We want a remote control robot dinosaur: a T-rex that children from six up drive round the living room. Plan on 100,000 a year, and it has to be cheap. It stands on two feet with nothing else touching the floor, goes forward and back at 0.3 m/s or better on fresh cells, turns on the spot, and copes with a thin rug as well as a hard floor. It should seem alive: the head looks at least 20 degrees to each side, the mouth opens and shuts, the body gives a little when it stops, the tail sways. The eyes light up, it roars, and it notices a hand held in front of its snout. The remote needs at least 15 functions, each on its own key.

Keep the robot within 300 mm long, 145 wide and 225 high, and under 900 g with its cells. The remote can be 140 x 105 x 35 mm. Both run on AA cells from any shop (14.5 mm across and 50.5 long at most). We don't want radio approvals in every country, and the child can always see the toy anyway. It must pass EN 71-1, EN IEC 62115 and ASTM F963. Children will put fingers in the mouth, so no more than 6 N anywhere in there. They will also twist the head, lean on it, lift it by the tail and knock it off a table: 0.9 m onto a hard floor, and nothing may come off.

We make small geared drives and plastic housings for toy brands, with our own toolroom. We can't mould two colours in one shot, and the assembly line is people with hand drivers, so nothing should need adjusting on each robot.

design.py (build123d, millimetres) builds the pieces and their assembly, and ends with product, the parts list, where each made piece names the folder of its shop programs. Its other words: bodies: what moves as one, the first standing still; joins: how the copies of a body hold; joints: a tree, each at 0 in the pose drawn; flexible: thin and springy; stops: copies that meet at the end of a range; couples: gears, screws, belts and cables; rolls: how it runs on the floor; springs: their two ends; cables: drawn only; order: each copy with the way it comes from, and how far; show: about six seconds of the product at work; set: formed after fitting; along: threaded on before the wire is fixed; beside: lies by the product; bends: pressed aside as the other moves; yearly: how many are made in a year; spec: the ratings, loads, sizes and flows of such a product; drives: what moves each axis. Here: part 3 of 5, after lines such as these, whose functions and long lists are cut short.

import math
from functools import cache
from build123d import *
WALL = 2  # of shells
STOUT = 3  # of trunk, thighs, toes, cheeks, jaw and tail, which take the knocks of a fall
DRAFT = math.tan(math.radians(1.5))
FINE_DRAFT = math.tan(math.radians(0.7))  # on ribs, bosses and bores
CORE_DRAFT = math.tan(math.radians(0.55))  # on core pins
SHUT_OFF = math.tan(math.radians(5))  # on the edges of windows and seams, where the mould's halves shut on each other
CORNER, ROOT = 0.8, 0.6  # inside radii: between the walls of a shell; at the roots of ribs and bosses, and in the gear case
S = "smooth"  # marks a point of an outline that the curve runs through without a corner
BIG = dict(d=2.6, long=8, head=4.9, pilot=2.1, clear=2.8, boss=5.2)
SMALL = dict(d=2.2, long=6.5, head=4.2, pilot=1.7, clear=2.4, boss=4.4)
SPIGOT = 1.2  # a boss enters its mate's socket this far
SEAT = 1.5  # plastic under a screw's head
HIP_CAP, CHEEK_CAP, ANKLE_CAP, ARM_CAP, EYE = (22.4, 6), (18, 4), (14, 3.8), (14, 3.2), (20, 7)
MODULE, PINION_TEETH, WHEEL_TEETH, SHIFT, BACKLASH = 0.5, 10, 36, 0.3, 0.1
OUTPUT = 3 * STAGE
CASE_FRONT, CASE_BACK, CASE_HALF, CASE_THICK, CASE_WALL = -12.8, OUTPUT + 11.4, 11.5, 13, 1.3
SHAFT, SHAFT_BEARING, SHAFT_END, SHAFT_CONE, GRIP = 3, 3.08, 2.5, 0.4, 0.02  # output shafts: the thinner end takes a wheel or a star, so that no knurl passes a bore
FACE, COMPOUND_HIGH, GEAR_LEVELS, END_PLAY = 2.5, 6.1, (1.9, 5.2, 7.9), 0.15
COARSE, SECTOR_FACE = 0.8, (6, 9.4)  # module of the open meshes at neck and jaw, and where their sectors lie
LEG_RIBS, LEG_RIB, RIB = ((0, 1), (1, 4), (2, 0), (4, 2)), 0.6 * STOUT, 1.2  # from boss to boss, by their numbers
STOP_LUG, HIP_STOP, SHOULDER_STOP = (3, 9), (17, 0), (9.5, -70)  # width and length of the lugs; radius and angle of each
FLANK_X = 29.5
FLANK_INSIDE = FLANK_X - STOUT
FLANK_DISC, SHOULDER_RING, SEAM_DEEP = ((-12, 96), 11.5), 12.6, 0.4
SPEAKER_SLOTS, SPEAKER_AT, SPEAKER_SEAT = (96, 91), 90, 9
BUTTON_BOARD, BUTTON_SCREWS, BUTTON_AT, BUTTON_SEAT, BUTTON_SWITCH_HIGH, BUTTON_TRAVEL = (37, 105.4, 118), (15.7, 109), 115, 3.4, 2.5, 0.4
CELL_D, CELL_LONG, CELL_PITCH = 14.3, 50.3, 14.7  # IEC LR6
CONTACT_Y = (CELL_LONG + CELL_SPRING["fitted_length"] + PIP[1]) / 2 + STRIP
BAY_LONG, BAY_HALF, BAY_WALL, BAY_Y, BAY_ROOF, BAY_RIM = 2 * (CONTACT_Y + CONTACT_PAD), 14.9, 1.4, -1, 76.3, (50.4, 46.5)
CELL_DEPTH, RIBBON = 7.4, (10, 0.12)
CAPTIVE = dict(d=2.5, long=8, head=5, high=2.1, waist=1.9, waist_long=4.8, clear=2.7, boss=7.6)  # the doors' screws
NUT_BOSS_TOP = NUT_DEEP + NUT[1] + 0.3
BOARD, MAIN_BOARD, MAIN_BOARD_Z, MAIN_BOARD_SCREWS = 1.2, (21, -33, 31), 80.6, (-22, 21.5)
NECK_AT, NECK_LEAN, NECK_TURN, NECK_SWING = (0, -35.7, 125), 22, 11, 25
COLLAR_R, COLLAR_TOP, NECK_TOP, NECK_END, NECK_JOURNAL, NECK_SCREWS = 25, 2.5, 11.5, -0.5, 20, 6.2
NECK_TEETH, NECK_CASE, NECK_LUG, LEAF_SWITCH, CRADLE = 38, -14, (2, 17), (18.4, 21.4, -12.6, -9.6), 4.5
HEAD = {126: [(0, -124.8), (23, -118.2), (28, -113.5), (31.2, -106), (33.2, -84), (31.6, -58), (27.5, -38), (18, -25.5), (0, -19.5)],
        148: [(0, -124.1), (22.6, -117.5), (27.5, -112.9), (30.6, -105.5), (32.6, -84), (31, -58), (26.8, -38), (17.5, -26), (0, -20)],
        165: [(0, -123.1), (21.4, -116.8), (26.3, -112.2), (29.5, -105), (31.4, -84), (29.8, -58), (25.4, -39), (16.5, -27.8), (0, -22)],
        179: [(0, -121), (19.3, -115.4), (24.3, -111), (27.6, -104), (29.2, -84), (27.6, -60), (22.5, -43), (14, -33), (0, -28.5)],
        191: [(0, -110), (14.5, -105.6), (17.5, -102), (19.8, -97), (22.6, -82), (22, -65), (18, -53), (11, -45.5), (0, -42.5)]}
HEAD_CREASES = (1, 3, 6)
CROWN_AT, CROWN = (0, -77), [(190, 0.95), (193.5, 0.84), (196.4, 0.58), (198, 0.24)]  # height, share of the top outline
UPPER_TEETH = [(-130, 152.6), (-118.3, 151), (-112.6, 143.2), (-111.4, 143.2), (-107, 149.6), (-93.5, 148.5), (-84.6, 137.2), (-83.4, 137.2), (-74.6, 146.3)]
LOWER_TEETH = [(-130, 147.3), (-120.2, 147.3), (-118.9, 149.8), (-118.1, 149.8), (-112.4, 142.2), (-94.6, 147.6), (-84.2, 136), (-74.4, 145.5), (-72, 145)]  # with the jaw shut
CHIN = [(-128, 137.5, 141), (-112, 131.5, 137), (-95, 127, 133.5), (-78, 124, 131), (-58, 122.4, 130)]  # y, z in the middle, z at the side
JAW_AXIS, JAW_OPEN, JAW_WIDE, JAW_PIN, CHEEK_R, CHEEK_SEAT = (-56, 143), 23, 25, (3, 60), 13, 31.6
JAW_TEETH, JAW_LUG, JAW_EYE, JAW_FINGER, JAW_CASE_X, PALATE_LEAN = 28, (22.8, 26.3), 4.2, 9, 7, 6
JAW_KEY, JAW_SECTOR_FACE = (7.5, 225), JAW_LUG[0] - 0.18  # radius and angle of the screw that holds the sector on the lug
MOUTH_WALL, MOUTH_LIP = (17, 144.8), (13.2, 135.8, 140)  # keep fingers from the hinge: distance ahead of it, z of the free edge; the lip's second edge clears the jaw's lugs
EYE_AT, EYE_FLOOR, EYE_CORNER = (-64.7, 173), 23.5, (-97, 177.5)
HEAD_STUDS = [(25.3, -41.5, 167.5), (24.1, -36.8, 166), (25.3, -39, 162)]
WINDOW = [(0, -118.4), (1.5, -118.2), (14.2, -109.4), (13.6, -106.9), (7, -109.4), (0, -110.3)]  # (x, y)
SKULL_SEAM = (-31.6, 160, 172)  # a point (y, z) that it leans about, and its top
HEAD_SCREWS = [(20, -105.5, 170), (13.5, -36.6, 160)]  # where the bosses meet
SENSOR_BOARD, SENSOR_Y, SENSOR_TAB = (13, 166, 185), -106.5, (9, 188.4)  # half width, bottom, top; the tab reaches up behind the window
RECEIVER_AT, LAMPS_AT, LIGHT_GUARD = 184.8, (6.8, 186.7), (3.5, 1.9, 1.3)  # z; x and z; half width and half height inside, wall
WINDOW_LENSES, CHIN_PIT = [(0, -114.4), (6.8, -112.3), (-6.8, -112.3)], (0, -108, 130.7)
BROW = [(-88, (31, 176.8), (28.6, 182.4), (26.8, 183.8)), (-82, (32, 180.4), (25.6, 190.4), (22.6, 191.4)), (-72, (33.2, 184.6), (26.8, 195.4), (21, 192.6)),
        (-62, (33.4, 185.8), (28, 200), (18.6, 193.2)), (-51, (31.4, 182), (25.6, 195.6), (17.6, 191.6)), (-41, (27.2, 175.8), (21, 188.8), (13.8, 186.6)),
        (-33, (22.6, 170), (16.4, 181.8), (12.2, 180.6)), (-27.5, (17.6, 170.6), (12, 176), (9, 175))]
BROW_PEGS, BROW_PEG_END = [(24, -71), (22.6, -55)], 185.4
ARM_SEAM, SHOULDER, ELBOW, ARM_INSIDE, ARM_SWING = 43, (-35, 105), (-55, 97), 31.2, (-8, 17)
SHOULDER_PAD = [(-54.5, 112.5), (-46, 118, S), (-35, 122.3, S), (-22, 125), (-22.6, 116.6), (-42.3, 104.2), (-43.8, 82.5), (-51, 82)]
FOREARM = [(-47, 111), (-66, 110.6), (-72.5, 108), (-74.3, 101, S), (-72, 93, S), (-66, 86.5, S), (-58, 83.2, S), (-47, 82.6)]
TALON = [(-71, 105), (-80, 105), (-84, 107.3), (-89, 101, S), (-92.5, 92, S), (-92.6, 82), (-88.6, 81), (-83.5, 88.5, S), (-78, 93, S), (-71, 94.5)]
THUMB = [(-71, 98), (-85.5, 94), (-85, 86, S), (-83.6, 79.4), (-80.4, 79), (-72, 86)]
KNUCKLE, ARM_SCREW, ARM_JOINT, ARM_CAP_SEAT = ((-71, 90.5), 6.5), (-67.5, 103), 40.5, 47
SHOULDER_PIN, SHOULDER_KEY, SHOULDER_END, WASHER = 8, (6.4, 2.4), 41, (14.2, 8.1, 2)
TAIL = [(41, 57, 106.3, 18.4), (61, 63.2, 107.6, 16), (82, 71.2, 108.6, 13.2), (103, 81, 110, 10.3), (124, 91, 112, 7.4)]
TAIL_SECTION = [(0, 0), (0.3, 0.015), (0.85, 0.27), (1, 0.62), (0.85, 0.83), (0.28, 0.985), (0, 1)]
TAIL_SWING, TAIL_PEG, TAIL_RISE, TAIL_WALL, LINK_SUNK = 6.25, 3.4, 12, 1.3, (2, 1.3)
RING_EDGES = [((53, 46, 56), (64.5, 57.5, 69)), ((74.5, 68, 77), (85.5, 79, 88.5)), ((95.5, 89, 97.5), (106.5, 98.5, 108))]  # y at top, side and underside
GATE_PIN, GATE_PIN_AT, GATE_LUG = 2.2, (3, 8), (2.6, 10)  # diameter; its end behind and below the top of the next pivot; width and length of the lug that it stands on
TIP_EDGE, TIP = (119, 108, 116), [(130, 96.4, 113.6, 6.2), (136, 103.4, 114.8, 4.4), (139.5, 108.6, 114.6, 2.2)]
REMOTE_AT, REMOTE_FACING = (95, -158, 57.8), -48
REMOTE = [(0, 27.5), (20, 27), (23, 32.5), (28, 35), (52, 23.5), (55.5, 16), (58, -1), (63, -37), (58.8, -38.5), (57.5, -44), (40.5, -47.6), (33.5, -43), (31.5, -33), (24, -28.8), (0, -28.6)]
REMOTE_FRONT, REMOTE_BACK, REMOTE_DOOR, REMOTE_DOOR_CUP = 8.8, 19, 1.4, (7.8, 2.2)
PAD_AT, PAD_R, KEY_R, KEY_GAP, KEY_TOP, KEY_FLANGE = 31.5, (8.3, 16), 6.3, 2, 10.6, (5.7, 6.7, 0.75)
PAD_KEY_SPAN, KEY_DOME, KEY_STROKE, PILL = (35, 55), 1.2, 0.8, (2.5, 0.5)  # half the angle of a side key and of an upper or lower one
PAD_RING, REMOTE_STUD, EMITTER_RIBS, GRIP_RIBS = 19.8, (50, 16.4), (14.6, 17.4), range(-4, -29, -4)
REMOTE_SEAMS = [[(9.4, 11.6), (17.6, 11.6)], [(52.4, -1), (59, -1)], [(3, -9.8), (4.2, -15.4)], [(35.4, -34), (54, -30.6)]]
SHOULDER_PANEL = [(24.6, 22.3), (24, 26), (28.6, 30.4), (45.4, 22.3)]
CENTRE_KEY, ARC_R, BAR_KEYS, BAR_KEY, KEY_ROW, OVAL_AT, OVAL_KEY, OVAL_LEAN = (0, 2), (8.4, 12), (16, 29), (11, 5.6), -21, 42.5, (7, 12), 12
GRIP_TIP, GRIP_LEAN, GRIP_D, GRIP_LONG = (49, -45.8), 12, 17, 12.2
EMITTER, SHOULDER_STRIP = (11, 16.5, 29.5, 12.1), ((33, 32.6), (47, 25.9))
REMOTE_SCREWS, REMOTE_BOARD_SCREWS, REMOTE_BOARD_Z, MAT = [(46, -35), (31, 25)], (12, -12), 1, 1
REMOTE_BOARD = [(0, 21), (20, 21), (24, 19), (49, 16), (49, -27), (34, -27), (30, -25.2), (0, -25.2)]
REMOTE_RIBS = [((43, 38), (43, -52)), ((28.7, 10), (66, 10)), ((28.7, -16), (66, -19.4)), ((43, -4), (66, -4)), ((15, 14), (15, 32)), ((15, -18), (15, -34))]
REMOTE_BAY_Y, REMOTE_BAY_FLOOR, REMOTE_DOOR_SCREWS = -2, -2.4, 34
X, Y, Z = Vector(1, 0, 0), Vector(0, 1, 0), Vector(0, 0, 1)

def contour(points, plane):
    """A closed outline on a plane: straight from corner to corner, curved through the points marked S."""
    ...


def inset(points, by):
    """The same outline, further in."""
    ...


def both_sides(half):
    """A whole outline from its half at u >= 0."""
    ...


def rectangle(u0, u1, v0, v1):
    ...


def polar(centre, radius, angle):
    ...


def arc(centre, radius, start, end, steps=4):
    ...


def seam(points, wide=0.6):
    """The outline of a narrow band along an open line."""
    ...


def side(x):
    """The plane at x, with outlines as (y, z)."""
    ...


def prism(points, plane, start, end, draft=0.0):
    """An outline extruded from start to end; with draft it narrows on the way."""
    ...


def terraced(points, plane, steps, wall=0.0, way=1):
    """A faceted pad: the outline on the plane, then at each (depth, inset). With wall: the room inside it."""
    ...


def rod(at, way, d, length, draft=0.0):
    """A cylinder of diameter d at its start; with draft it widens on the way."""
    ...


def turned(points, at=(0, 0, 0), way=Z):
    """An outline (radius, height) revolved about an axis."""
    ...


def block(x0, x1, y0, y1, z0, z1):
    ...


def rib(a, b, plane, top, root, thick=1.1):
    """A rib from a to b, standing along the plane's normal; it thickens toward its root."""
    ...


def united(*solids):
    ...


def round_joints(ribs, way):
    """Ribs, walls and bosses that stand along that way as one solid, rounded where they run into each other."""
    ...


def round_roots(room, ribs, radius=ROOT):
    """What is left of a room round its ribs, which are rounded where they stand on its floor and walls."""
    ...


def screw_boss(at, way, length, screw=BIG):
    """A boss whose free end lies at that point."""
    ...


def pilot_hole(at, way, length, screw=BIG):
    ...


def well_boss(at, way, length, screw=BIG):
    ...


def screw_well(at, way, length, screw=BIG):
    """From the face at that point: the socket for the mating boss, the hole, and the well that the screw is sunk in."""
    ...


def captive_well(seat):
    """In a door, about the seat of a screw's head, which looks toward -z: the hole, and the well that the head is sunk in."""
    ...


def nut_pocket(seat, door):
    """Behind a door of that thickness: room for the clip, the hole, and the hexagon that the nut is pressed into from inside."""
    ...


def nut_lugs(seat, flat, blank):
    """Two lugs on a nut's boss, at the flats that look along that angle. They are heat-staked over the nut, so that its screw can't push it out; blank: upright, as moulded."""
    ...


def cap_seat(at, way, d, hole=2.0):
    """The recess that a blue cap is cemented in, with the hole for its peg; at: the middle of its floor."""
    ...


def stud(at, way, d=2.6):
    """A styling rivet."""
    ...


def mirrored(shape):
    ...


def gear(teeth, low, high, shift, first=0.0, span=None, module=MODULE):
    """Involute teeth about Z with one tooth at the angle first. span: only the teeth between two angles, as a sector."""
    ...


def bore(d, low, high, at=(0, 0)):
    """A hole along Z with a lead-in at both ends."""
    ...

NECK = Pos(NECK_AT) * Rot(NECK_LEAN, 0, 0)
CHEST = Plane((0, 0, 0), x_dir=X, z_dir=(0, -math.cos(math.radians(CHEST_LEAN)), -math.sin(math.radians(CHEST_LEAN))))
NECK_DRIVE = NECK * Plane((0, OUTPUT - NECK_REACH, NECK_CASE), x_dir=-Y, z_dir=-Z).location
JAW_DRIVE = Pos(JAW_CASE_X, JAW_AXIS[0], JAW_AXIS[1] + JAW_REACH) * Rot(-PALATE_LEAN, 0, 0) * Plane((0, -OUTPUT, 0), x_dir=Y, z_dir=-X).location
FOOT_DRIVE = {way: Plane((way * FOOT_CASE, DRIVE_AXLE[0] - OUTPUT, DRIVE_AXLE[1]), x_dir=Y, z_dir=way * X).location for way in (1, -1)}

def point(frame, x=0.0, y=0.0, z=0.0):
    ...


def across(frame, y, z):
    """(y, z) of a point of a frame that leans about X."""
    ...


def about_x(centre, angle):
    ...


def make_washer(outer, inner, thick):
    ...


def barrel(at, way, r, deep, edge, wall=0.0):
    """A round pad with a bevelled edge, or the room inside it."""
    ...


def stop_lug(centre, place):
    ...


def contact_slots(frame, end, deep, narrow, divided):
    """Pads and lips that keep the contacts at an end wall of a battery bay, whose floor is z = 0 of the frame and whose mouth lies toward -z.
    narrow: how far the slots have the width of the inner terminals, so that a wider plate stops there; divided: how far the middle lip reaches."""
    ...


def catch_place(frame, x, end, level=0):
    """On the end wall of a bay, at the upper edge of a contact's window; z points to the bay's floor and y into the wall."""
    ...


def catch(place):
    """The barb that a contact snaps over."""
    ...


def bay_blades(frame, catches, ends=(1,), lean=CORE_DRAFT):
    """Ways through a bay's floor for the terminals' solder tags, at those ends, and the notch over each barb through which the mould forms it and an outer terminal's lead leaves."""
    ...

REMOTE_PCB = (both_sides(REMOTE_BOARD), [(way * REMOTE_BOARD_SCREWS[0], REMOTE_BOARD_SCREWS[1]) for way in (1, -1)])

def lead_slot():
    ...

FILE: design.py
def make_neck_gear():
    """A sector of a 38-tooth gear that keeps the neck in the collar; its lug meets the stops and works the centre switch."""
    (foot, low), r, (half, tip) = (NECK_CASE + z for z in SECTOR_FACE), NECK_JOURNAL / 2, NECK_LUG
    ceiling = COLLAR_TOP - WALL - FINE_DRAFT * (r + 2)  # the collar's drafted underside, over the ring's edge
    with BuildPart() as sector:
        add(gear(NECK_TEETH, foot, low, -SHIFT, 180 / NECK_TEETH - 90, (-134, -46), COARSE))
        add(prism([(0, 0), *arc((0, 0), r + 3.6, -132, -48)], Plane.XY, low, NECK_END - WALL))
        add(rod((0, 0, low), Z, 2 * r + 4, ceiling - END_PLAY - low, -FINE_DRAFT))
        add(prism([(-half, r), (half, r), (half, tip - 1.6), (0.4, tip), (-0.4, tip), (-half, tip - 1.6)], Plane.XY, low, NECK_END - 0.6, FINE_DRAFT))
        add([rod((0, 0, NECK_END), Z, 2 * r + 0.1, 3), rod((0, 0, NECK_END - WALL), -Z, 2 * r, 6, DRAFT), rod((0, 0, low), -Z, 2 * r + 2.4, 4, DRAFT)], mode=Mode.SUBTRACT)
        add(prism(lead_slot(), Plane.XY, low, 1), mode=Mode.SUBTRACT)
        add([rod((way * NECK_SCREWS, 0, low), Z, SMALL["clear"], 6) for way in (1, -1)], mode=Mode.SUBTRACT)
    return sector.part


def head_outline(half, by=0.0):
    points = both_sides([p if k in HEAD_CREASES else (*p, S) for k, p in enumerate(half)])
    return inset([*points[1:], points[0]], by)


def forehead(wall):
    """The sloping band between the face and the crown."""
    *_, low, top = HEAD
    return [contour(head_outline(HEAD[low], wall * 0.95), Plane.XY.offset(low - wall * 0.4)), contour(head_outline(HEAD[top], wall * 0.55), Plane.XY.offset(top - wall * 0.9))]


def head_body(wall=0.0, cheek=None):
    """The skin, or the room inside it; cheek: the wall below the forehead, if that is another."""
    *face, _, top = HEAD
    band = forehead(wall)
    cheeks = Solid.make_loft([*(contour(head_outline(HEAD[z], cheek or wall), Plane.XY.offset(z)) for z in face), band[0]])
    shrunk = lambda share: [(x * share, CROWN_AT[1] + (y - CROWN_AT[1]) * share) for x, y in HEAD[top]]
    crown = Solid.make_loft([contour(head_outline(shrunk(share), wall * 0.6 * share), Plane.XY.offset(z - wall)) for z, share in CROWN])
    return united(cheeks, Solid.make_loft(band, True), crown)


def window_cut(by=0.0):
    return prism(inset(both_sides(WINDOW), -by - 0.5), Plane.XY, 194, 177, 0.04)


def eye_socket(way):
    ring = lambda r, corner: [corner, *arc(EYE_AT, r, 128, -140, 8)]
    return Solid.make_loft([contour(ring(EYE[0] / 2 + 0.6, (EYE_AT[0] - 13, EYE_AT[1] + 1)), side(way * EYE_FLOOR)), contour(ring(17.5, EYE_CORNER), side(way * (EYE_FLOOR + 10)))], True)


def eye_backing(way):
    """The wall behind an eye socket; it runs on upward so that the core comes out."""
    ring = lambda r, corner: [(corner[0] - 1, 200), (EYE_AT[0] + r + 1, 200), *arc(EYE_AT, r, -4, -140, 5), corner]
    levels = [contour(ring(EYE[0] / 2 + 1.5, (EYE_AT[0] - 14.5, EYE_AT[1])), side(0)), contour(ring(18.6, (EYE_CORNER[0] - 2, EYE_CORNER[1] - 1)), side(way * 10))]
    return Pos(way * (EYE_FLOOR - WALL), 0, EYE_AT[1]) * Rot(0, -way * 0.7, 0) * Pos(0, 0, -EYE_AT[1]) * Solid.make_loft(levels, True)


def seat_level(y, lift=0.0):
    """z of the plane that the neck's top lies in."""
    y0, z0 = across(NECK, 0, NECK_TOP + lift)
    return z0 + (y - y0) * math.tan(math.radians(NECK_LEAN))


def palate_level(y):
    """z of the palate's top, which the jaw drive lies on."""
    y0, z0 = tuple(point(JAW_DRIVE, OUTPUT, CASE_HALF + 0.02))[1:]
    return z0 - (y - y0) * math.tan(math.radians(PALATE_LEAN))


def under_head():
    """All that lies below the head's rim: the teeth, the round of the cheek and the line of the neck."""
    return prism([*UPPER_TEETH, (JAW_AXIS[0] - CHEEK_R - 0.3, 146), *arc(JAW_AXIS, CHEEK_R + 0.2, 182, 316, 6), (-10, seat_level(-10)), (-10, 110), (-130, 110)], side(0), -45, 45)


def skull_cut(by=0.0):
    y, z, top = SKULL_SEAM
    edge = [(y + (high - z) * SHUT_OFF, high) for high in (120, top)]
    return prism(inset([*edge, (0, top + 0.8), (0, 120)], -by), side(0), -40, 40)


def make_head_shell():
    ribs = [rib((-5, y), (JAW_CASE_X, y), Plane.XY, palate_level(y) + 2 * CASE_HALF / math.cos(math.radians(PALATE_LEAN)) + 0.12, 200, 1.4) for y in (-95, -60)]  # hold the jaw drive down
    (half, low, top), stop = SENSOR_BOARD, JAW_AXIS[0] - JAW_EYE - 0.06
    room, inside = head_body(WALL, STOUT), []
    for way in (1, -1):
        ribs.append(prism(rectangle(way * (JAW_LUG[0] + 0.4), way * 34, stop - 2.4, stop), Plane.XY, JAW_AXIS[1] + 4.5, 166, -CORE_DRAFT))  # stops the open jaw
        ribs += [screw_boss((way * x, y, z - SPIGOT), Z, 30, SMALL) for x, y, z in HEAD_SCREWS]
        inside.append(eye_backing(way))
        inside.append(prism(rectangle(way * (JAW_LUG[1] + 0.5), way * 34, stop - 0.3, JAW_AXIS[0] + 3.6), Plane.XY, JAW_AXIS[1] - 3.6, 166, -CORE_DRAFT))
        groove = prism(rectangle(way * (half - 3), way * (half + 0.05), SENSOR_Y - BOARD - 0.05, SENSOR_Y + 0.05), Plane.XY, top, low, -CORE_DRAFT)
        inside.append(prism(rectangle(way * (half - 1), way * (half + 1.3), SENSOR_Y - BOARD - 1.2, SENSOR_Y + 1.2), Plane.XY, top - 8, 195, -FINE_DRAFT).cut(groove))
    for standing in ribs:
        room = round_roots(room, standing)
    with BuildPart() as head:
        add(head_body())
        for way in (1, -1):
            add(turned([(0, -6), (CHEEK_R + 0.1, -6), (CHEEK_R - 0.2, -0.4), (CHEEK_R - 2.4, 1.8), (0, 1.8)], (way * CHEEK_SEAT, *JAW_AXIS), way * X))
            add([stud((way * x, y, z), way * X, 2.4) for x, y, z in HEAD_STUDS])
        add([room.cut(*inside), under_head(), skull_cut(0.08), window_cut(0.04) & Solid.make_loft(forehead(-1.5), True).cut(Solid.make_loft(forehead(WALL + 0.5), True))], mode=Mode.SUBTRACT)
        for way in (1, -1):
            add([eye_socket(way), rod((way * 20, *EYE_AT), way * X, 3.1, 5), cap_seat((way * CHEEK_SEAT, *JAW_AXIS), way * X, CHEEK_CAP[0], 5)], mode=Mode.SUBTRACT)
            add(turned([(EYE[0] / 2 + r, z) for r, z in ((0.1, -0.2), (1.3, -0.2), (1.3, 1.2), (0.9, 1.8), (0.15, 1.8))], (way * EYE_FLOOR, *EYE_AT), way * X))  # the eye's bezel
            add([pilot_hole((way * x, y, z - SPIGOT), Z, 8.5, SMALL) for x, y, z in HEAD_SCREWS], mode=Mode.SUBTRACT)
            add([rod((way * x, y, BROW_PEG_END - 0.3), Z, 2.1, 12, CORE_DRAFT) for x, y in BROW_PEGS], mode=Mode.SUBTRACT)
        with BuildSketch(Plane.XY.offset(CROWN[-1][0])):  # the touch spot
            with Locations(CROWN_AT):
                Ellipse(4.2, 6.4)
        extrude(amount=-0.4, mode=Mode.SUBTRACT)
    return head.part


def make_rear_skull():
    """Its two ears are threaded on the head's rear bosses."""
    x, y, z = HEAD_SCREWS[1]
    with BuildPart() as skull:
        add(head_body() & skull_cut())
        add([head_body(WALL, STOUT), under_head()], mode=Mode.SUBTRACT)
        for way in (1, -1):
            add(prism(rectangle(way * (x - 3.5), way * (x + 3.4), z + 0.2, z + 1.5), Plane.XZ, -y + 3.6, 20, -CORE_DRAFT) & head_body(0.8))
            add(rod((way * x, y, z - 1), Z, SMALL["boss"] + 0.25, 3), mode=Mode.SUBTRACT)
    return skull.part


def make_snout_window():
    with BuildPart() as window:
        add(Solid.make_loft(forehead(-0.4), True) & window_cut())
        add([Solid.make_loft(forehead(-0.7), True) & rod((*p, 180), Z, 3.4, 11) for p in WINDOW_LENSES])
        add(Solid.make_loft(forehead(1.2), True), mode=Mode.SUBTRACT)
    return window.part


def make_light_guard():
    """A black tube from the board to the window: it keeps the light of the two lamps off the receiver between them."""
    half, high, wall = LIGHT_GUARD
    inside, face = rectangle(-half, half, RECEIVER_AT - high, RECEIVER_AT + high), BOARD - SENSOR_Y
    with BuildPart() as guard:
        add(prism(inset(inside, -wall), Plane.XZ, face, face + 7.5, FINE_DRAFT) & Solid.make_loft(forehead(1.3), True))
        add(prism(inside, Plane.XZ, face, face + 8, FINE_DRAFT), mode=Mode.SUBTRACT)
    return guard.part

def brow_body(wall):
    """A ridge like a roof, or the room under it."""
    def section(y, eave, ridge, inner):
        points = [eave, ridge, inner, (inner[0] - 0.3, eave[1] - 8), (eave[0] + 0.3, eave[1] - 8)]
        return contour(inset(points, wall), Plane.XZ.offset(-y))
    apex = max(range(len(BROW)), key=lambda k: BROW[k][2][1])
    return [Solid.make_loft([section(*row) for row in rows]) for rows in ((BROW[1:apex + 1], BROW[apex:-1]) if wall else (BROW[:apex + 1], BROW[apex:]))]


def make_left_brow():
    apex = max(range(len(BROW)), key=lambda k: BROW[k][2][1])
    eaves = [(y, eave[1], *([S] if 0 < k < len(BROW) - 1 else [])) for k, (y, eave, _, _) in enumerate(BROW)]
    with BuildPart() as brow:
        add(brow_body(0))
        add(united(*brow_body(1.4)) & prism(rectangle(0, 40, -80, -34), Plane.XY, 160, 210, DRAFT), mode=Mode.SUBTRACT)
        add([prism([*((y, z + 0.2, *mark) for y, z, *mark in eaves), (-20, 168), (-20, 150), (-95, 150), (-95, 175)], side(0), 0, 40), head_body(-0.06)], mode=Mode.SUBTRACT)
        add([rod((x, y, BROW_PEG_END), Z, 2, 12, CORE_DRAFT) & brow_body(0.6)[y > BROW[apex][0]] for x, y in BROW_PEGS])
    return brow.part


def make_right_brow():
    return mirrored(make_left_brow())


def make_head_floor():
    """Palate and neck seat in one; it carries the jaw drive and closes the head from below."""
    step, foot = -62, -55
    profile = [(-130, palate_level(-130)), (step + 1.2, palate_level(step + 1.2)), (foot + 1.2, seat_level(foot + 1.2, WALL)), (-15, seat_level(-15, WALL)),
               (-15, seat_level(-15)), (foot, seat_level(foot)), (step, palate_level(step) - WALL), (-130, palate_level(-130) - WALL)]
    case_left, motor = JAW_CASE_X - CASE_THICK, point(JAW_DRIVE).Y
    cradle = [((x0, y), (x1, y)) for y in (-72, -79) for x0, x1 in ((JAW_CASE_X + 0.1, JAW_CASE_X + 4), (case_left - 0.1, case_left - 4))]
    cradle += [((JAW_CASE_X + 0.1, -96), (JAW_CASE_X + 4, -96)), ((-13, motor - 9.9), (-13, motor - 13.5)), ((-13, motor + 9), (-13, motor + 12.5))]
    with BuildPart() as floor:
        add(prism(profile, side(0), -40, 40) & prism(head_outline(HEAD[148], STOUT + 0.45), Plane.XY, 120, 160, CORE_DRAFT))
        add([block(way * 12, way * 40, -67.5, -46, 120, 160) for way in (1, -1)], mode=Mode.SUBTRACT)  # the jaw's lugs and sector come up here
        over = prism([*((y, z - 0.8) for y, z in profile[:4]), (-15, 200), (-130, 200)], side(0), -40, 40)
        add([rib(a, b, Plane.XY, palate_level(a[1]) + 10, 140) & over for a, b in cradle])
        add(rib((-6, SENSOR_Y - BOARD / 2), (6, SENSOR_Y - BOARD / 2), Plane.XY, SENSOR_BOARD[1] - 0.05, 140) & over)
        at, (low, short) = JAW_AXIS[0] - MOUTH_LIP[0], MOUTH_LIP[1:]
        lip = rib((-27, at), (27, at), Plane.XY, low, palate_level(at) - WALL / 2, 1.4)  # hangs behind the jaw's wall
        add(lip.cut(*(block(way * (JAW_LUG[0] - 0.8), way * 30, at - 3, at + 3, low - 1, short) for way in (1, -1))))
        add([well_boss((way * x, y, z), -Z, 30, SMALL) & over for x, y, z in HEAD_SCREWS for way in (1, -1)])
        add([screw_well((way * x, y, z), -Z, 30, SMALL) for x, y, z in HEAD_SCREWS for way in (1, -1)], mode=Mode.SUBTRACT)
        y = across(NECK, 0, NECK_TOP + WALL / 2)[0]
        with BuildSketch(Plane.XY.offset(125)):
            with Locations((0, y)):
                SlotOverall(13, 7, 90)  # for the leads
            with Locations((NECK_SCREWS, y), (-NECK_SCREWS, y)):
                SlotOverall(3.3, SMALL["clear"], 90)
        extrude(amount=18, mode=Mode.SUBTRACT)
    return floor.part


def jaw_body(wall=0.0):
    cheeks = Solid.make_loft([contour(head_outline(HEAD[148], wall + by), Plane.XY.offset(z)) for z, by in ((118, 2.6), (152, -0.2))], True)
    chin = Solid.make_loft([contour([(-36, edge + wall), (0, middle + wall, S), (36, edge + wall), (36, 160), (-36, 160)], Plane.XZ.offset(-y)) for y, middle, edge in CHIN])
    return cheeks & chin


def jaw_holes(more=0.0, long=5):
    """For the sector's screw, with its sunk head, and for the pin."""
    hole, well, seat = SMALL["clear"] / 2 + more, SMALL["head"] / 2 + 0.25 + more, SEAT + 0.2
    screw = turned([(0, -0.4), (hole, -0.4), (hole, seat - more), (well, seat - more), (well, long), (0, long)], (JAW_SECTOR_FACE, *polar(JAW_AXIS, *JAW_KEY)), X)
    return [screw, *(rod((way * (JAW_LUG[0] - 0.5), *JAW_AXIS), way * X, JAW_PIN[0] + 0.2 + 2 * more, long) for way in (1, -1))]


def make_jaw():
    """Drawn shut. A finger on each lug meets the head's stop when it is wide open."""
    root = polar(JAW_AXIS, JAW_EYE, 180 - JAW_WIDE)
    tip = polar(root, JAW_FINGER, 90 - JAW_WIDE)
    lug = [(-83, 122), (-78, 133), root, tip, (tip[0] + 2.6, tip[1]), *arc(JAW_AXIS, JAW_EYE, 10, -45), (-64.1, 130), (-69.6, 122)]
    with BuildPart() as jaw:
        add(jaw_body())
        add(jaw_body(STOUT), mode=Mode.SUBTRACT)
        add(prism([*LOWER_TEETH, *arc(JAW_AXIS, CHEEK_R + 0.7, 182, 238), (-71, 120), (-50, 115), (-50, 160), (-130, 160)], side(0), -45, 45), mode=Mode.SUBTRACT)
        for way in (1, -1):
            plate = prism(rectangle(way * JAW_LUG[0], way * JAW_LUG[1], -90, -40), Plane.XY, 154, 120, -CORE_DRAFT)
            add(prism(lug, side(0), -30, 30) & plate & jaw_body(0.8).fuse(block(-28, 28, -66, -45, 129, 155)))
        at, top = JAW_AXIS[0] - MOUTH_WALL[0], MOUTH_WALL[1]
        add(rib((-34, at), (34, at), Plane.XY, top, 120, 1.4) & jaw_body(0.8))  # closes the back of the mouth
        add([*jaw_holes(), rod(CHIN_PIT, -Z, 2.6, 3, DRAFT)], mode=Mode.SUBTRACT)
    return jaw.part


def make_jaw_sector():
    """A sector of a 28-tooth gear about the jaw's pin, screwed to the jaw's left lug; x as in the head."""
    (low, high), end = (JAW_CASE_X + x for x in SECTOR_FACE), JAW_SECTOR_FACE
    key = polar((0, 0), *JAW_KEY)
    with BuildPart() as sector:
        add(side(0).location * gear(JAW_TEETH, low, high, -SHIFT, 90 + 180 / JAW_TEETH, (44, 112), COARSE))
        add(rod((low, 0, 0), X, 6.4, end - low, -FINE_DRAFT))
        add(screw_boss((end, *key), -X, end - low, SMALL))
        add(rib((0, 0), key, side(0), end - 2, low, 2))
        add(pilot_hole((end, *key), -X, end - low + 0.01, SMALL), mode=Mode.SUBTRACT)
        add(side(0).location * bore(SHAFT_BEARING, low, end), mode=Mode.SUBTRACT)
    return sector.part


# ---- Arms


def claw_body(way, wall=0.0, more=0.0):
    """Half a claw, from the arm's seam."""
    pad = lambda points, *steps: terraced(inset(points, -more), side(0), [(deep + more, by) for deep, by in steps], wall, way)
    if wall:
        return pad([(-74.5, 103.5), (-83.6, 104.6), (-88.2, 99, S), (-90.8, 90), (-85, 91), (-80, 84), (-72.8, 88.5)], (2.9, 0.1))
    tang = pad([(-73, 104.6), *arc(ARM_SCREW, 3.8, 90, -40), (-69, 94), (-73, 94)], (1.4, 0.02))
    return united(tang, pad(TALON, (2.8, 0.1), (4.8, 1.4)), pad(THUMB, (2.2, 0.1), (3.3, 0.9)), barrel((0, *KNUCKLE[0]), way * X, KNUCKLE[1] + more, 3.9 + more, 0.8))


def claw_half(way):
    with BuildPart() as claw:
        add(claw_body(way))
        add([claw_body(way, 1.1), rod((0, *KNUCKLE[0]), way * X, 2 * KNUCKLE[1] - 3.4, 2.2)], mode=Mode.SUBTRACT)
        add(rod((0, *ARM_SCREW), way * X, SMALL["boss"] + 0.25, 2), mode=Mode.SUBTRACT)
        add(turned([(3.4, 1), (3.6, -0.4), (4.4, -0.4), (4.6, 1)], (way * 3.9, *KNUCKLE[0]), way * X).cut(prism(TALON, side(0), -6, 6)), mode=Mode.SUBTRACT)
    return claw.part


def make_left_claw_half():
    return claw_half(1)


def make_right_claw_half():
    return claw_half(-1)


def claw_window(way):
    """The opening for the claw in one half of the arm; its edge leans where the mould's halves shut on each other."""
    (centre, r), more = KNUCKLE, 0.15
    mouth = rod((way * 3.3, *centre), -way * X, 2 * (r + more) - 0.1, 3.3, SHUT_OFF)
    return Pos(ARM_SEAM, 0, 0) * claw_body(way, more=more).fuse(mouth)


def arm_body(way, wall=0.0):
    pad = lambda points, *steps: terraced(points, side(ARM_SEAM), steps, wall, way)
    disc = lambda centre, r, deep, edge: barrel((ARM_SEAM, *centre), way * X, r, deep, edge, wall)
    bodies = [pad(FOREARM, (4.2, 0.15), (6.6, 2.2), (7.3, 5)), disc(ELBOW, 7.2, 8.6, 2.6)]
    if wall:  # joins the rooms of shoulder and pad
        bodies.append(pad(rectangle(-50.5, -36, 97, 112), (3.9 if way > 0 else 10.3, 0.3)))
    if way > 0:
        return united(*bodies, pad(SHOULDER_PAD, (5.2, 0.15), (7.8, 1.1), (9.2, 2.6)), disc(SHOULDER, 12, ARM_CAP_SEAT - ARM_SEAM, 0.8))
    return united(*bodies, pad(SHOULDER_PAD, (8.5, 0.25), (10.5, 1.4)), disc(SHOULDER, 12, ARM_SEAM - ARM_INSIDE, 1))


def arm_groove(way):
    return prism(rectangle(-76, ELBOW[0] - 7.6, ELBOW[1] - 2.4, ELBOW[1] - 1.6), side(ARM_SEAM), way * 6.9, way * 9)


def shoulder_key(more=0.0):
    d, flat = SHOULDER_KEY
    angle = math.degrees(math.acos((flat + more) / (d / 2 + more)))
    return arc(SHOULDER, d / 2 + more, angle, 360 - angle, 10)


def make_left_arm_outer():
    seat = (ARM_CAP_SEAT, *SHOULDER)
    inside = [screw_boss((ARM_JOINT - SPIGOT, *ARM_SCREW), X, 12, SMALL), rod((SHOULDER_END, *SHOULDER), X, 7.4, 6, FINE_DRAFT)]
    with BuildPart() as arm:
        add(arm_body(1))
        add(turned([(ARM_CAP[0] / 2 + 0.05, -0.5), (9.6, -0.5), (9.4, 0.5), (8.4, 1.3), (ARM_CAP[0] / 2 + 0.1, 1.3)], seat, X))
        add([arm_body(1, WALL).cut(*inside), claw_window(1), arm_groove(1)], mode=Mode.SUBTRACT)
        add([screw_boss((ARM_JOINT - SPIGOT, *ARM_SCREW), X, ARM_SEAM - ARM_JOINT + SPIGOT + 5, SMALL), rod((SHOULDER_END, *SHOULDER), X, 7.4, ARM_SEAM - SHOULDER_END, FINE_DRAFT)])
        add(pilot_hole((ARM_JOINT - SPIGOT, *ARM_SCREW), X, 9, SMALL), mode=Mode.SUBTRACT)
        add(turned([(0, -1), (BIG["clear"] / 2, -1), (BIG["clear"] / 2, SEAT), (BIG["head"] / 2 + 0.2, SEAT), (BIG["head"] / 2 + 0.3, 7), (0, 7)], (SHOULDER_END, *SHOULDER), X), mode=Mode.SUBTRACT)
    return arm.part


def make_left_arm_inner():
    inside = [well_boss((ARM_JOINT, *ARM_SCREW), -X, 8, SMALL), rod((SHOULDER_END - 0.05, *SHOULDER), -X, 9.4, 12, FINE_DRAFT)]
    with BuildPart() as arm:
        add(arm_body(-1))
        gap = ARM_INSIDE - FLANK_X - 0.3  # a rim round the washer takes side loads on the flank
        add([turned([(7.8, -0.9), (7.9, gap), (11.3, gap), (11.5, -0.9)], (ARM_INSIDE, *SHOULDER), -X), stop_lug(SHOULDER, SHOULDER_STOP)])
        add([arm_body(-1, WALL).cut(*inside), claw_window(-1), arm_groove(-1)], mode=Mode.SUBTRACT)
        add(screw_well((ARM_JOINT, *ARM_SCREW), -X, 8, SMALL), mode=Mode.SUBTRACT)
        add(prism(shoulder_key(0.06), side(0), SHOULDER_END, ARM_INSIDE - 0.5, -CORE_DRAFT), mode=Mode.SUBTRACT)
    return arm.part


def make_right_arm_outer():
    return mirrored(make_left_arm_outer())


def make_right_arm_inner():
    return mirrored(make_left_arm_inner())


def make_shoulder_pin():
    """Turns in the flank and is screwed to the arm from under the arm cap."""
    face = FLANK_INSIDE - 0.02
    with BuildPart() as pin:
        add(rod((face, 0, 0), -X, SHOULDER_PIN + 4.4, WALL))
        add(rod((face, 0, 0), X, SHOULDER_PIN, ARM_INSIDE - face, -CORE_DRAFT))
        add(prism([(p[0] - SHOULDER[0], p[1] - SHOULDER[1], *p[2:]) for p in shoulder_key(0.1)], side(0), ARM_INSIDE, SHOULDER_END, CORE_DRAFT))
        add([pilot_hole((SHOULDER_END, 0, 0), -X, 9), rod((face - WALL, 0, 0), X, 4.4, 4.8, -DRAFT)], mode=Mode.SUBTRACT)
    return pin.part


def make_friction_washer():
    """Squeezed between arm and flank, it keeps the arm where a hand has set it."""
    return make_washer(*WASHER)


# ---- Tail: white links, each with a grey ring cemented on its end, in which the next link's pegs turn


def tail_row(k, y):
    """Underside, top and half width at y, along link k."""
    share = (y - TAIL[k][0]) / (TAIL[k + 1][0] - TAIL[k][0])
    return [a + (b - a) * share for a, b in zip(TAIL[k][1:], TAIL[k + 1][1:])]


def tail_section(y, under, over, half, by=0.0):
    under, over, half = under + by, over - by, half - by
    return contour(both_sides([(x * half, under + z * (over - under)) for x, z in TAIL_SECTION]), Plane.XZ.offset(-y))


def link_sunk(k, y):
    return LINK_SUNK[0] + (LINK_SUNK[1] - LINK_SUNK[0]) * (y - TAIL[k][0]) / (TAIL[k + 1][0] - TAIL[k][0])


def tail_frustum(k, by, start, end):
    """The skin of link k, that much further in."""
    return Solid.make_loft([tail_section(y, *tail_row(k, y), link_sunk(k, y) + by) for y in (start, end)], True)


def chevron(k, top, middle, bottom, deep, drop):
    """An edge across the tail, seen from the side; it is upright for that depth at the top, and then falls forward by the drop at least."""
    under, over, _ = tail_row(k, middle)
    high = lambda share: under + share * (over - under)
    upper = tail_row(k, top)[1] - deep
    return [(top, over + 8), (top, upper), (middle + 0.6, min(high(0.83), upper - drop)), (middle, high(0.62)), (middle + 2.4, high(0.27)), (bottom, tail_row(k, bottom)[0] + 1.5), (bottom, under - 8)]


def behind(k, edge, deep=1.5, drop=2):
    line = chevron(k, *edge, deep, drop)
    return prism([*line, (160, line[-1][1]), (160, 130), (line[0][0], 130)], side(0), -25, 25)


def link_front(k):
    y = TAIL[k][0]
    return behind(k, (y, y - 6, y), LINK_SUNK[0] + 1, 5)


def gate_pin_end(k):
    """Where link k is gated: in the hollow of the next piece, which leaves the vestige free at every angle. z runs along the tail."""
    y, _, over, _ = TAIL[k + 1]
    return Plane((0, y + GATE_PIN_AT[0], over - GATE_PIN_AT[1]), x_dir=-X, z_dir=Y.rotate(Axis.X, TAIL_RISE))


def tail_link(k):
    (y, under, over, _), end = TAIL[k], TAIL[k + 1][0]
    gate, (wide, long) = gate_pin_end(k), GATE_LUG
    lug = prism(rectangle(-wide / 2, wide / 2, -wide / 2 - 0.2, 10), gate, 0, -GATE_PIN_AT[0] - long, FINE_DRAFT)
    with BuildPart() as link:
        add(tail_frustum(k, 0, y - 8, end + 1) & link_front(k))
        add(rod((0, y, under + 0.1), Z, TAIL_PEG, over - under - 0.2))
        add(tail_frustum(k, STOUT, y - 9, end + 2).cut(lug), mode=Mode.SUBTRACT)
        if k < len(RING_EDGES):  # the next link meets these faces at the ends of its swing
            add([link_front(k + 1).rotate(Axis((0, end, 0), Z), way * TAIL_SWING) & block(0, -way * 30, 0, 160, 0, 160) for way in (1, -1)], mode=Mode.SUBTRACT)
            add(rod((0, end, 40), Z, TAIL_PEG + 0.3, 90), mode=Mode.SUBTRACT)
        add(rod(gate.origin, -gate.z_dir, GATE_PIN, GATE_PIN_AT[0] + long - 1, CORE_DRAFT))
    return link.part


def tail_ring(k):
    front, back = RING_EDGES[k]
    y, under, over, _ = TAIL[k + 1]
    rise, half = math.tan(math.radians(TAIL_RISE)), TAIL_PEG / 2 + 1.3
    keel = lambda at: tail_row(k, at)[0] + link_sunk(k, at) - TAIL_WALL
    spike = [(front[0], over - 2), (front[0], over + 0.5), (back[0], over + 0.5 + (rise - 0.03) * (back[0] - front[0])), (back[0], over - 2)]
    ridge = [(front[2], keel(front[2]) + 1), (front[2], keel(front[2]) - 1.6), (back[2], keel(back[2]) - 1.4), (back[2], keel(back[2]) + 1)]
    with BuildPart() as ring:
        add(tail_frustum(k, -TAIL_WALL, y - 18, y + 10).intersect(behind(k, front)).solids()[0].cut(behind(k, back)))
        for outline in (spike, ridge):
            add(prism(outline, side(0), -4, 4) & prism([(-half, y - 12), (half, y - 12), (half - 0.3, y + 10), (0.3 - half, y + 10)], Plane.XY, 40, 130))
        add(tail_frustum(k, -0.05, y - 19, y + 11), mode=Mode.SUBTRACT)
        socket = [(-TAIL_PEG / 2 - 0.3, y - 9), (TAIL_PEG / 2 + 0.3, y - 9), *arc((0, y), TAIL_PEG / 2 + 0.15, 0, 180)]
        floor = [(y + 2, under - 0.1 + 2 * rise + 0.05), (y + 2, over + 0.1 + 2 * rise + 0.1), (y - 9, over + 0.3 - 9 * rise + 0.2), (y - 9, under - 0.4 - 9 * rise - 0.2)]
        add(prism(socket, Plane.XY, 40, 130) & prism([(v, z - 0.3 * (z < 90)) for v, z in floor], side(0), -4, 4), mode=Mode.SUBTRACT)
    return ring.part


def make_tail_link_1():
    return tail_link(0)


def make_tail_link_2():
    return tail_link(1)


def make_tail_link_3():
    return tail_link(2)


def make_tail_link_4():
    return tail_link(3)


def make_tail_ring_1():
    return tail_ring(0)


def make_tail_ring_2():
    return tail_ring(1)


def make_tail_ring_3():
    return tail_ring(2)


def make_tail_tip():
    """Soft, and cemented over the last link."""
    k, end = len(TAIL) - 2, TAIL[-1][0] + 1.1
    rows = [(y, *tail_row(k, y), -0.2) for y in (106, 115, 123)] + TIP
    with BuildPart() as tip:
        add(Solid.make_loft([tail_section(*row) for row in rows]) & behind(k, TIP_EDGE, 2.4))
        add([tail_frustum(k, -0.05, 104, end), Solid.make_loft([tail_section(end - 1, *tail_row(k, end - 1), 2.4), tail_section(*TIP[1], 2.6)], True)], mode=Mode.SUBTRACT)
    return tip.part


# ---- Remote


def circle(r, centre=(0, 0)):
    return [*arc(centre, r, -90, 90, 6), *arc(centre, r, 90, 270, 6)[1:-1]]


def pad_key_outline(span):
    """One of the four keys round a pad's middle, lying along +x."""
    inner, outer = (span - math.degrees(math.asin(KEY_GAP / 2 / r)) for r in PAD_R)
    return [(p[0] - PAD_KEY_AT, *p[1:]) for p in (*arc((0, 0), PAD_R[1], -outer, outer), *arc((0, 0), PAD_R[0], inner, -inner))]


PAD_KEY_AT = sum(PAD_R) / 2
BAR_OUTLINE = [(-BAR_KEY[0] / 2, -BAR_KEY[1] / 2), *arc((BAR_KEY[0] / 2 - BAR_KEY[1] / 2, 0), BAR_KEY[1] / 2, -90, 90), (-BAR_KEY[0] / 2, BAR_KEY[1] / 2)]
OVAL_OUTLINE = [*arc((0, (OVAL_KEY[1] - OVAL_KEY[0]) / 2), OVAL_KEY[0] / 2, 0, 180), *arc((0, (OVAL_KEY[0] - OVAL_KEY[1]) / 2), OVAL_KEY[0] / 2, 180, 360)]
PAD_KEYS, WIDE_KEYS = ([Pos(way * PAD_AT, 0) * Rot(0, 0, turn) * Pos(PAD_KEY_AT, 0) for way in (-1, 1) for turn in turns] for turns in ((0, 180), (90, 270)))
ROUND_KEYS = [Pos(-PAD_AT, 0), Pos(PAD_AT, 0), Pos(*CENTRE_KEY)]
BAR_KEY_PLACES = [Pos(way * x, KEY_ROW) * Rot(0, 0, 180 * ((way > 0) != k)) for way in (-1, 1) for k, x in enumerate(BAR_KEYS)]
OVAL_KEYS = [Pos(way * OVAL_AT, KEY_ROW) * Rot(0, 0, way * OVAL_LEAN) for way in (-1, 1)]
KEY_CENTRES = [tuple(place.position)[:2] for place in (*PAD_KEYS, *WIDE_KEYS, *ROUND_KEYS, *BAR_KEY_PLACES, *OVAL_KEYS)]
GRIPS = [Pos(way * GRIP_TIP[0], GRIP_TIP[1]) * Rot(0, 0, way * GRIP_LEAN) * Rot(90, 0, 0) for way in (1, -1)]
REMOTE_BAY = Pos(0, REMOTE_BAY_Y, REMOTE_BAY_FLOOR) * Rot(0, 0, 90)
REMOTE_CATCHES = [catch_place(REMOTE_BAY, way * CELL_PITCH / 2, end) for way in (1, -1) for end in (1, -1)]
REMOTE_DOOR_PLACES = [(way * REMOTE_DOOR_SCREWS, REMOTE_BAY_Y) for way in (1, -1)]
REMOTE_SCREW_PLACES = [(way * x, y) for x, y in REMOTE_SCREWS for way in (1, -1)]


def key(outline):
    """Hollow, with a flange behind the face and a post on the mat."""
    low, high, wide = KEY_FLANGE
    steps = [(KEY_TOP - low - 0.6, 0.1), (KEY_TOP - low, 0.7)]
    with BuildPart() as cap:
        add(terraced(outline, Plane.XY.offset(low), steps))
        add(prism(inset(outline, -wide), Plane.XY, low, high))
        add(prism(inset(outline, 1.1), Plane.XY, low, KEY_TOP - 1.3, DRAFT).cut(rod((0, 0, low), Z, 1.8 if outline is BAR_OUTLINE else 2.4, 4, DRAFT)), mode=Mode.SUBTRACT)
    return cap.part


def make_pad_key():
    return key(pad_key_outline(PAD_KEY_SPAN[0]))


def make_wide_pad_key():
    return key(pad_key_outline(PAD_KEY_SPAN[1]))


def make_round_key():
    return key(circle(KEY_R))


def make_blue_key():
    r = KEY_R - 0.8
    with BuildPart() as cap:
        add(make_round_key())
        add(turned([(0, 0), (r, 0), (0.55 * r, 0.7 * KEY_DOME, S), (0.1 * r, KEY_DOME), (0, KEY_DOME)], (0, 0, KEY_TOP)))
    return cap.part


def make_bar_key():
    return key(BAR_OUTLINE)


def make_oval_key():
    return key(OVAL_OUTLINE)


def make_key_mat():
    """A dome under each key, whose post is cured onto a carbon pill that lies in the mould."""
    low, top = REMOTE_BOARD_Z + BOARD, KEY_FLANGE[0]
    post = low + KEY_STROKE + PILL[1]
    with BuildPart() as mat:
        add(prism(inset(both_sides(REMOTE_BOARD), 0.3), Plane.XY, low, low + MAT) & block(-60, 60, -40, 16.2, 0, 9))
        add([turned([(0, low), (3.5, low), (3.5, low + MAT), (2.2, top - 0.8), (2.1, top), (0, top)], (*p, 0)) for p in KEY_CENTRES])
        add([turned([(0, low), (2.9, low), (2.8, low + MAT - 0.2), (PILL[0] / 2 + 0.1, top - 1.3), (PILL[0] / 2, post), (0, post)], (*p, 0)) for p in KEY_CENTRES], mode=Mode.SUBTRACT)
        add([rod((*p, low), Z, SMALL["boss"] + 0.3, MAT) for p in REMOTE_PCB[1]], mode=Mode.SUBTRACT)
    return mat.part


def make_key_pill():
    with BuildPart() as pill:
        add(rod((0, 0, 0), Z, *PILL))
    return pill.part


PILL_PLACES = [Pos(*p, REMOTE_BOARD_Z + BOARD + KEY_STROKE) for p in KEY_CENTRES]


def remote_body(way, wall=0.0):
    steps = [(5, 0.15), (7.6, 1.5), (REMOTE_FRONT, 3.8)] if way > 0 else [(12, 0.35), (17, 2.2), (REMOTE_BACK, 4.6)]
    hull = [p for k, p in enumerate(REMOTE) if k != 8]
    return terraced(both_sides(hull), Plane.XY, steps, wall, way)


def arc_outline(way, more=0.0):
    points = inset([*arc(CENTRE_KEY, ARC_R[1], -72, 46), *arc(CENTRE_KEY, ARC_R[0], 46, -72)], -more)
    return [(way * p[0], *p[1:]) for p in points]


def emitter_body(wall=0.0):
    half, low, top, high = EMITTER
    outline = both_sides([(0, top), (6, top - 0.6), (half, top - 2), (half - 0.6, low + 3), (half - 3.5, low), (0, low)])
    return terraced(outline, Plane.XY, [(high - 3.4, 0.3), (high - 1, 1.4), (high, 3)], wall)


def strip_frame(way):
    (x0, y0), (x1, y1) = SHOULDER_STRIP
    return Pos(way * (x0 + x1) / 2, (y0 + y1) / 2) * Rot(0, 0, way * math.degrees(math.atan2(y1 - y0, x1 - x0)))


STRIP_LONG = math.dist(*SHOULDER_STRIP)


def remote_rim_cuts(way):
    """Notches in the rim for the grip tips' necks and the shoulder strips."""
    cuts = [grip * rod((0, 0, -4), Z, 7.2, 4.5) for grip in GRIPS]
    return cuts + [strip_frame(k) * block(-STRIP_LONG / 2 - 0.05, STRIP_LONG / 2 + 0.05, -0.8, 2, 0, way * 2.55) for k in (1, -1)]


def grip_bands(way, deep):
    """The raised band round each grip, and the ribs down its outside."""
    trim, slope = [], (REMOTE[7][0] - REMOTE[6][0]) / (REMOTE[6][1] - REMOTE[7][1])
    for k in (1, -1):
        trim.append(terraced([(k * x, y) for x, y in ((32, -38.6), (32.6, -42.4), (58.8, -38.6), (62.9, -37.2), (62.3, -33))], Plane.XY, [(deep - 4, 0.2), (deep - 1, 1.2), (deep + 0.5, 1.7)], way=way))
        trim += [terraced(rectangle(k * (x - 2), k * (x + 0.7), y - 0.9, y + 0.9), Plane.XY, [(4.4, 0.25)], way=way) for x, y in ((REMOTE[6][0] + (REMOTE[6][1] - y) * slope, y) for y in GRIP_RIBS)]
    return trim


def make_remote_front():
    inside = [screw_boss((*p, -SPIGOT), Z, 12, SMALL) for p in REMOTE_SCREW_PLACES] + [screw_boss((*p, REMOTE_BOARD_Z + BOARD), Z, 8, SMALL) for p in REMOTE_PCB[1]]
    keys = [*zip(map(pad_key_outline, PAD_KEY_SPAN), (PAD_KEYS, WIDE_KEYS)), (circle(KEY_R), ROUND_KEYS), (BAR_OUTLINE, BAR_KEY_PLACES), (OVAL_OUTLINE, OVAL_KEYS)]
    with BuildPart() as front:
        add(remote_body(1))
        add(grip_bands(1, REMOTE_FRONT))
        add(terraced(rectangle(-9.2, 9.2, KEY_ROW - 4.4, KEY_ROW + 5.2), Plane.XY.offset(REMOTE_FRONT - 0.8), [(1.8, 0.5)]))  # the badge's plinth
        for way in (1, -1):
            sided = lambda points: [(way * p[0], *p[1:]) for p in points]
            add([terraced(sided(SHOULDER_PANEL), Plane.XY.offset(REMOTE_FRONT - 1), [(1.5, 0.4)]), stud((way * REMOTE_STUD[0], REMOTE_STUD[1], REMOTE_FRONT), Z)])
            add([terraced(sided(seam([(x, 16.5), (x, 24.4)], 1.4)), Plane.XY.offset(REMOTE_FRONT - 0.8), [(1.3, 0.3)]) for x in EMITTER_RIBS])
            add([prism(sided(seam(line)), Plane.XY, REMOTE_FRONT - SEAM_DEEP, KEY_TOP) for line in (*REMOTE_SEAMS, arc((PAD_AT, 0), PAD_RING, -38, 128, 8))], mode=Mode.SUBTRACT)
        add(remote_body(1, WALL).cut(*inside), mode=Mode.SUBTRACT)
        add([screw_boss((*p, -SPIGOT), Z, SPIGOT, SMALL) for p in REMOTE_SCREW_PLACES])
        add([place * prism(inset(outline, -0.2), Plane.XY, REMOTE_FRONT - WALL - 0.2, KEY_TOP) for outline, places in keys for place in places], mode=Mode.SUBTRACT)
        add([prism(arc_outline(way, 0.05), Plane.XY, REMOTE_FRONT - 0.6, KEY_TOP) for way in (1, -1)], mode=Mode.SUBTRACT)
        add([emitter_body(-0.05), *remote_rim_cuts(1)], mode=Mode.SUBTRACT)
        add([pilot_hole((*p, -SPIGOT), Z, 7.6, SMALL) for p in REMOTE_SCREW_PLACES] + [pilot_hole((*p, REMOTE_BOARD_Z + BOARD), Z, 5.8, SMALL) for p in REMOTE_PCB[1]], mode=Mode.SUBTRACT)
    return front.part


def remote_door_outline(more=0.0):
    corner, tip = BAY_LONG / 2 + 1.4, REMOTE_DOOR_SCREWS + 5.4
    return inset(both_sides([(x, REMOTE_BAY_Y + y) for x, y in ((0, 16.6), (corner, 16.6), (tip, 4), (tip, -4), (corner, -16.6), (0, -16.6))]), -more)

def make_remote_back(blank=False):
    """With the bay for two AA cells."""
    room = rectangle(-BAY_LONG / 2, BAY_LONG / 2, REMOTE_BAY_Y - BAY_HALF, REMOTE_BAY_Y + BAY_HALF)
    door, (cup, sunk) = REMOTE_DOOR - REMOTE_BACK, REMOTE_DOOR_CUP
    inside = [well_boss((*p, 0), -Z, 22, SMALL) for p in REMOTE_SCREW_PLACES]
    inside += [rod((*p, sunk - REMOTE_BACK + NUT_BOSS_TOP), -Z, CAPTIVE["boss"] + 1.6, 9, FINE_DRAFT) for p in REMOTE_DOOR_PLACES]
    inside += [rod((*p, door + sunk + 1.3), -Z, cup + 2.9, 4, DRAFT) for p in REMOTE_DOOR_PLACES]
    posts = [(way * 43, y) for way in (1, -1) for y in (-18, 10)]  # under the board
    inside += [rod((*p, REMOTE_BOARD_Z), -Z, 2.6, 22, FINE_DRAFT) for p in posts]
    webs = [prism(inset(room, -BAY_WALL), Plane.XY, REMOTE_BAY_FLOOR + BAY_WALL, -22, -CORE_DRAFT)]
    webs += [rib((way * x0, y0), (way * x1, y1), Plane.XY, REMOTE_BAY_FLOOR + 1, -22, RIB) for (x0, y0), (x1, y1) in REMOTE_RIBS for way in (1, -1)]
    behind_door = prism(remote_door_outline(1.3), Plane.XY, door + 1.3, door + 0.3, -1)
    bay = prism(room, Plane.XY, REMOTE_BAY_FLOOR, -22, -CORE_DRAFT)
    bay = bay.fillet(CORNER, bay.faces().sort_by(Axis.Z)[-1].edges().filter_by(Axis.X))
    with BuildPart() as back:
        add(remote_body(-1))
        add(grip_bands(-1, 13))
        add(round_roots(remote_body(-1, WALL).cut(behind_door), round_joints(webs, Z)).cut(*inside), mode=Mode.SUBTRACT)
        add([rod((*p, REMOTE_BOARD_Z), -Z, 2.6, REMOTE_BOARD_Z, FINE_DRAFT) for p in posts])
        add(bay.cut(*contact_slots(REMOTE_BAY, -1, 13, 0, 0), *contact_slots(REMOTE_BAY, 1, 13, 13, 13), *map(catch, REMOTE_CATCHES)), mode=Mode.SUBTRACT)
        add([prism(remote_door_outline(0.15), Plane.XY, door, -22), *bay_blades(REMOTE_BAY, REMOTE_CATCHES), *remote_rim_cuts(-1)], mode=Mode.SUBTRACT)
        add([screw_well((*p, 0), -Z, 22, SMALL) for p in REMOTE_SCREW_PLACES], mode=Mode.SUBTRACT)
        add([rod((*p, door + sunk), -Z, cup + 0.3, sunk + 0.1, DRAFT) for p in REMOTE_DOOR_PLACES], mode=Mode.SUBTRACT)
        add([nut_pocket((*p, sunk - REMOTE_BACK), REMOTE_DOOR) for p in REMOTE_DOOR_PLACES], mode=Mode.SUBTRACT)
        add([lug for p in REMOTE_DOOR_PLACES for lug in nut_lugs((*p, sunk - REMOTE_BACK), 90, blank)])
    return back.part


def make_remote_door():
    """The heads of its two screws lie sunk in cups; two low ribs keep the cells from rattling."""
    inner, (cup, sunk) = REMOTE_DOOR - REMOTE_BACK, REMOTE_DOOR_CUP
    with BuildPart() as door:
        add(prism(remote_door_outline(), Plane.XY, inner, -REMOTE_BACK, DRAFT))
        add([rod((*p, inner + sunk), -Z, cup, sunk, DRAFT) for p in REMOTE_DOOR_PLACES])
        add([rib((x, REMOTE_BAY_Y - 11), (x, REMOTE_BAY_Y + 11), Plane.XY, REMOTE_BAY_FLOOR - CELL_DEPTH - CELL_D / 2 - 0.2, inner - 0.1) for x in (-14, 14)])
        add([captive_well((*p, sunk - REMOTE_BACK)) for p in REMOTE_DOOR_PLACES], mode=Mode.SUBTRACT)
    return door.part


def make_emitter_cover():
    with BuildPart() as cover:
        add(emitter_body())
        add([prism(seam([(x, EMITTER[1] + 4), (x, EMITTER[2])]), Plane.XY, EMITTER[3] - SEAM_DEEP, EMITTER[3] + 1) for x in (-5, 5)], mode=Mode.SUBTRACT)
        add([emitter_body(1.2), block(-15, 15, 0, REMOTE_BOARD[0][1] + 0.4, -1, REMOTE_BOARD_Z + BOARD + 0.7)], mode=Mode.SUBTRACT)
    return cover.part


def make_key_arc():
    """Cemented in a recess beside the middle key; flat, so that one piece serves both sides."""
    with BuildPart() as strip:
        add(prism(arc_outline(1), Plane.XY, -0.6, 0.6))
    return strip.part


def make_shoulder_strip():
    with BuildPart() as strip:
        add(block(-STRIP_LONG / 2, STRIP_LONG / 2, -0.76, 0.8, -2.5, 2.5))
        chamfer(strip.faces().sort_by(Axis.Y)[-1].edges(), 0.4)
    return strip.part


def make_grip_tip():
    """A hollow nose whose spigot is cemented between the shells."""
    r = GRIP_D / 2
    with BuildPart() as tip:
        add(turned([(0, GRIP_LONG), (0.42 * r, 0.92 * GRIP_LONG, S), (0.76 * r, 0.6 * GRIP_LONG, S), (r, 0.05), (r - 1.4, 0.05), (0.62 * r, 0.56 * GRIP_LONG, S), (3.7, 0.73 * GRIP_LONG),
                    (3.5, -3), (2.3, -3), (2.1, 0.84 * GRIP_LONG), (0, GRIP_LONG - 1.4)]))
    return tip.part


# ---- Where the copies stand

SIDES = (1, -1)  # left, right
HEAD_POSE = NECK * Rot(0, 0, NECK_TURN) * NECK.inverse()
JAW_POSE = HEAD_POSE * about_x(JAW_AXIS, JAW_OPEN)
REMOTE_POSE = Pos(REMOTE_AT) * Rot(0, 0, REMOTE_FACING) * Rot(90, 0, 0)
AT_REST = Location()
DRIVES = {"left foot": FOOT_DRIVE[1], "right foot": FOOT_DRIVE[-1], "neck": NECK_DRIVE, "jaw": HEAD_POSE * JAW_DRIVE}
FEET = [FOOT_DRIVE[way] for way in SIDES]
CLUTCHES = [DRIVES[name] * Pos(OUTPUT, 0, 0) * Rot(0, 0, turn) * Rot(180, 0, 0)
            for name, turn in (("neck", NECK_TURN * NECK_TEETH / PINION_TEETH), ("jaw", 90 - PALATE_LEAN + JAW_OPEN * JAW_TEETH / PINION_TEETH))]
SPEAKER_POSE = CHEST.location * Pos(0, SPEAKER_AT, SPEAKER_SEAT) * Rot(0, 0, 180)
BUTTON_BOARD_POSE = CHEST.location * Pos(0, BUTTON_AT, BUTTON_SEAT - BOARD)
SENSOR_POSE = HEAD_POSE * Plane((0, SENSOR_Y, SENSOR_BOARD[1]), x_dir=X, z_dir=-Y).location
EYE_LAMPS = {way: HEAD_POSE * Plane((way * (EYE_FLOOR - WALL - 1.05), *EYE_AT), x_dir=Z, z_dir=way * X).location for way in SIDES}
EMITTER_LED = REMOTE_POSE * Plane((0, REMOTE_BOARD[0][1] + 0.6, REMOTE_BOARD_Z + BOARD + 0.26), x_dir=X, z_dir=Y).location


def facing(at, way):
    return Plane(at, z_dir=way).location


def flank(way, centre):
    """On an axis through both flanks: what is drawn for the left side, turned over for the right."""
    return Pos(0, *centre) * Rot(0, 90 - 90 * way, 0)


def contact_place(bay, x, end, level=0):
    return bay * Plane((x, end * CONTACT_Y, -CELL_DEPTH - level * CELL_PITCH), x_dir=end * X, z_dir=-end * Y).location
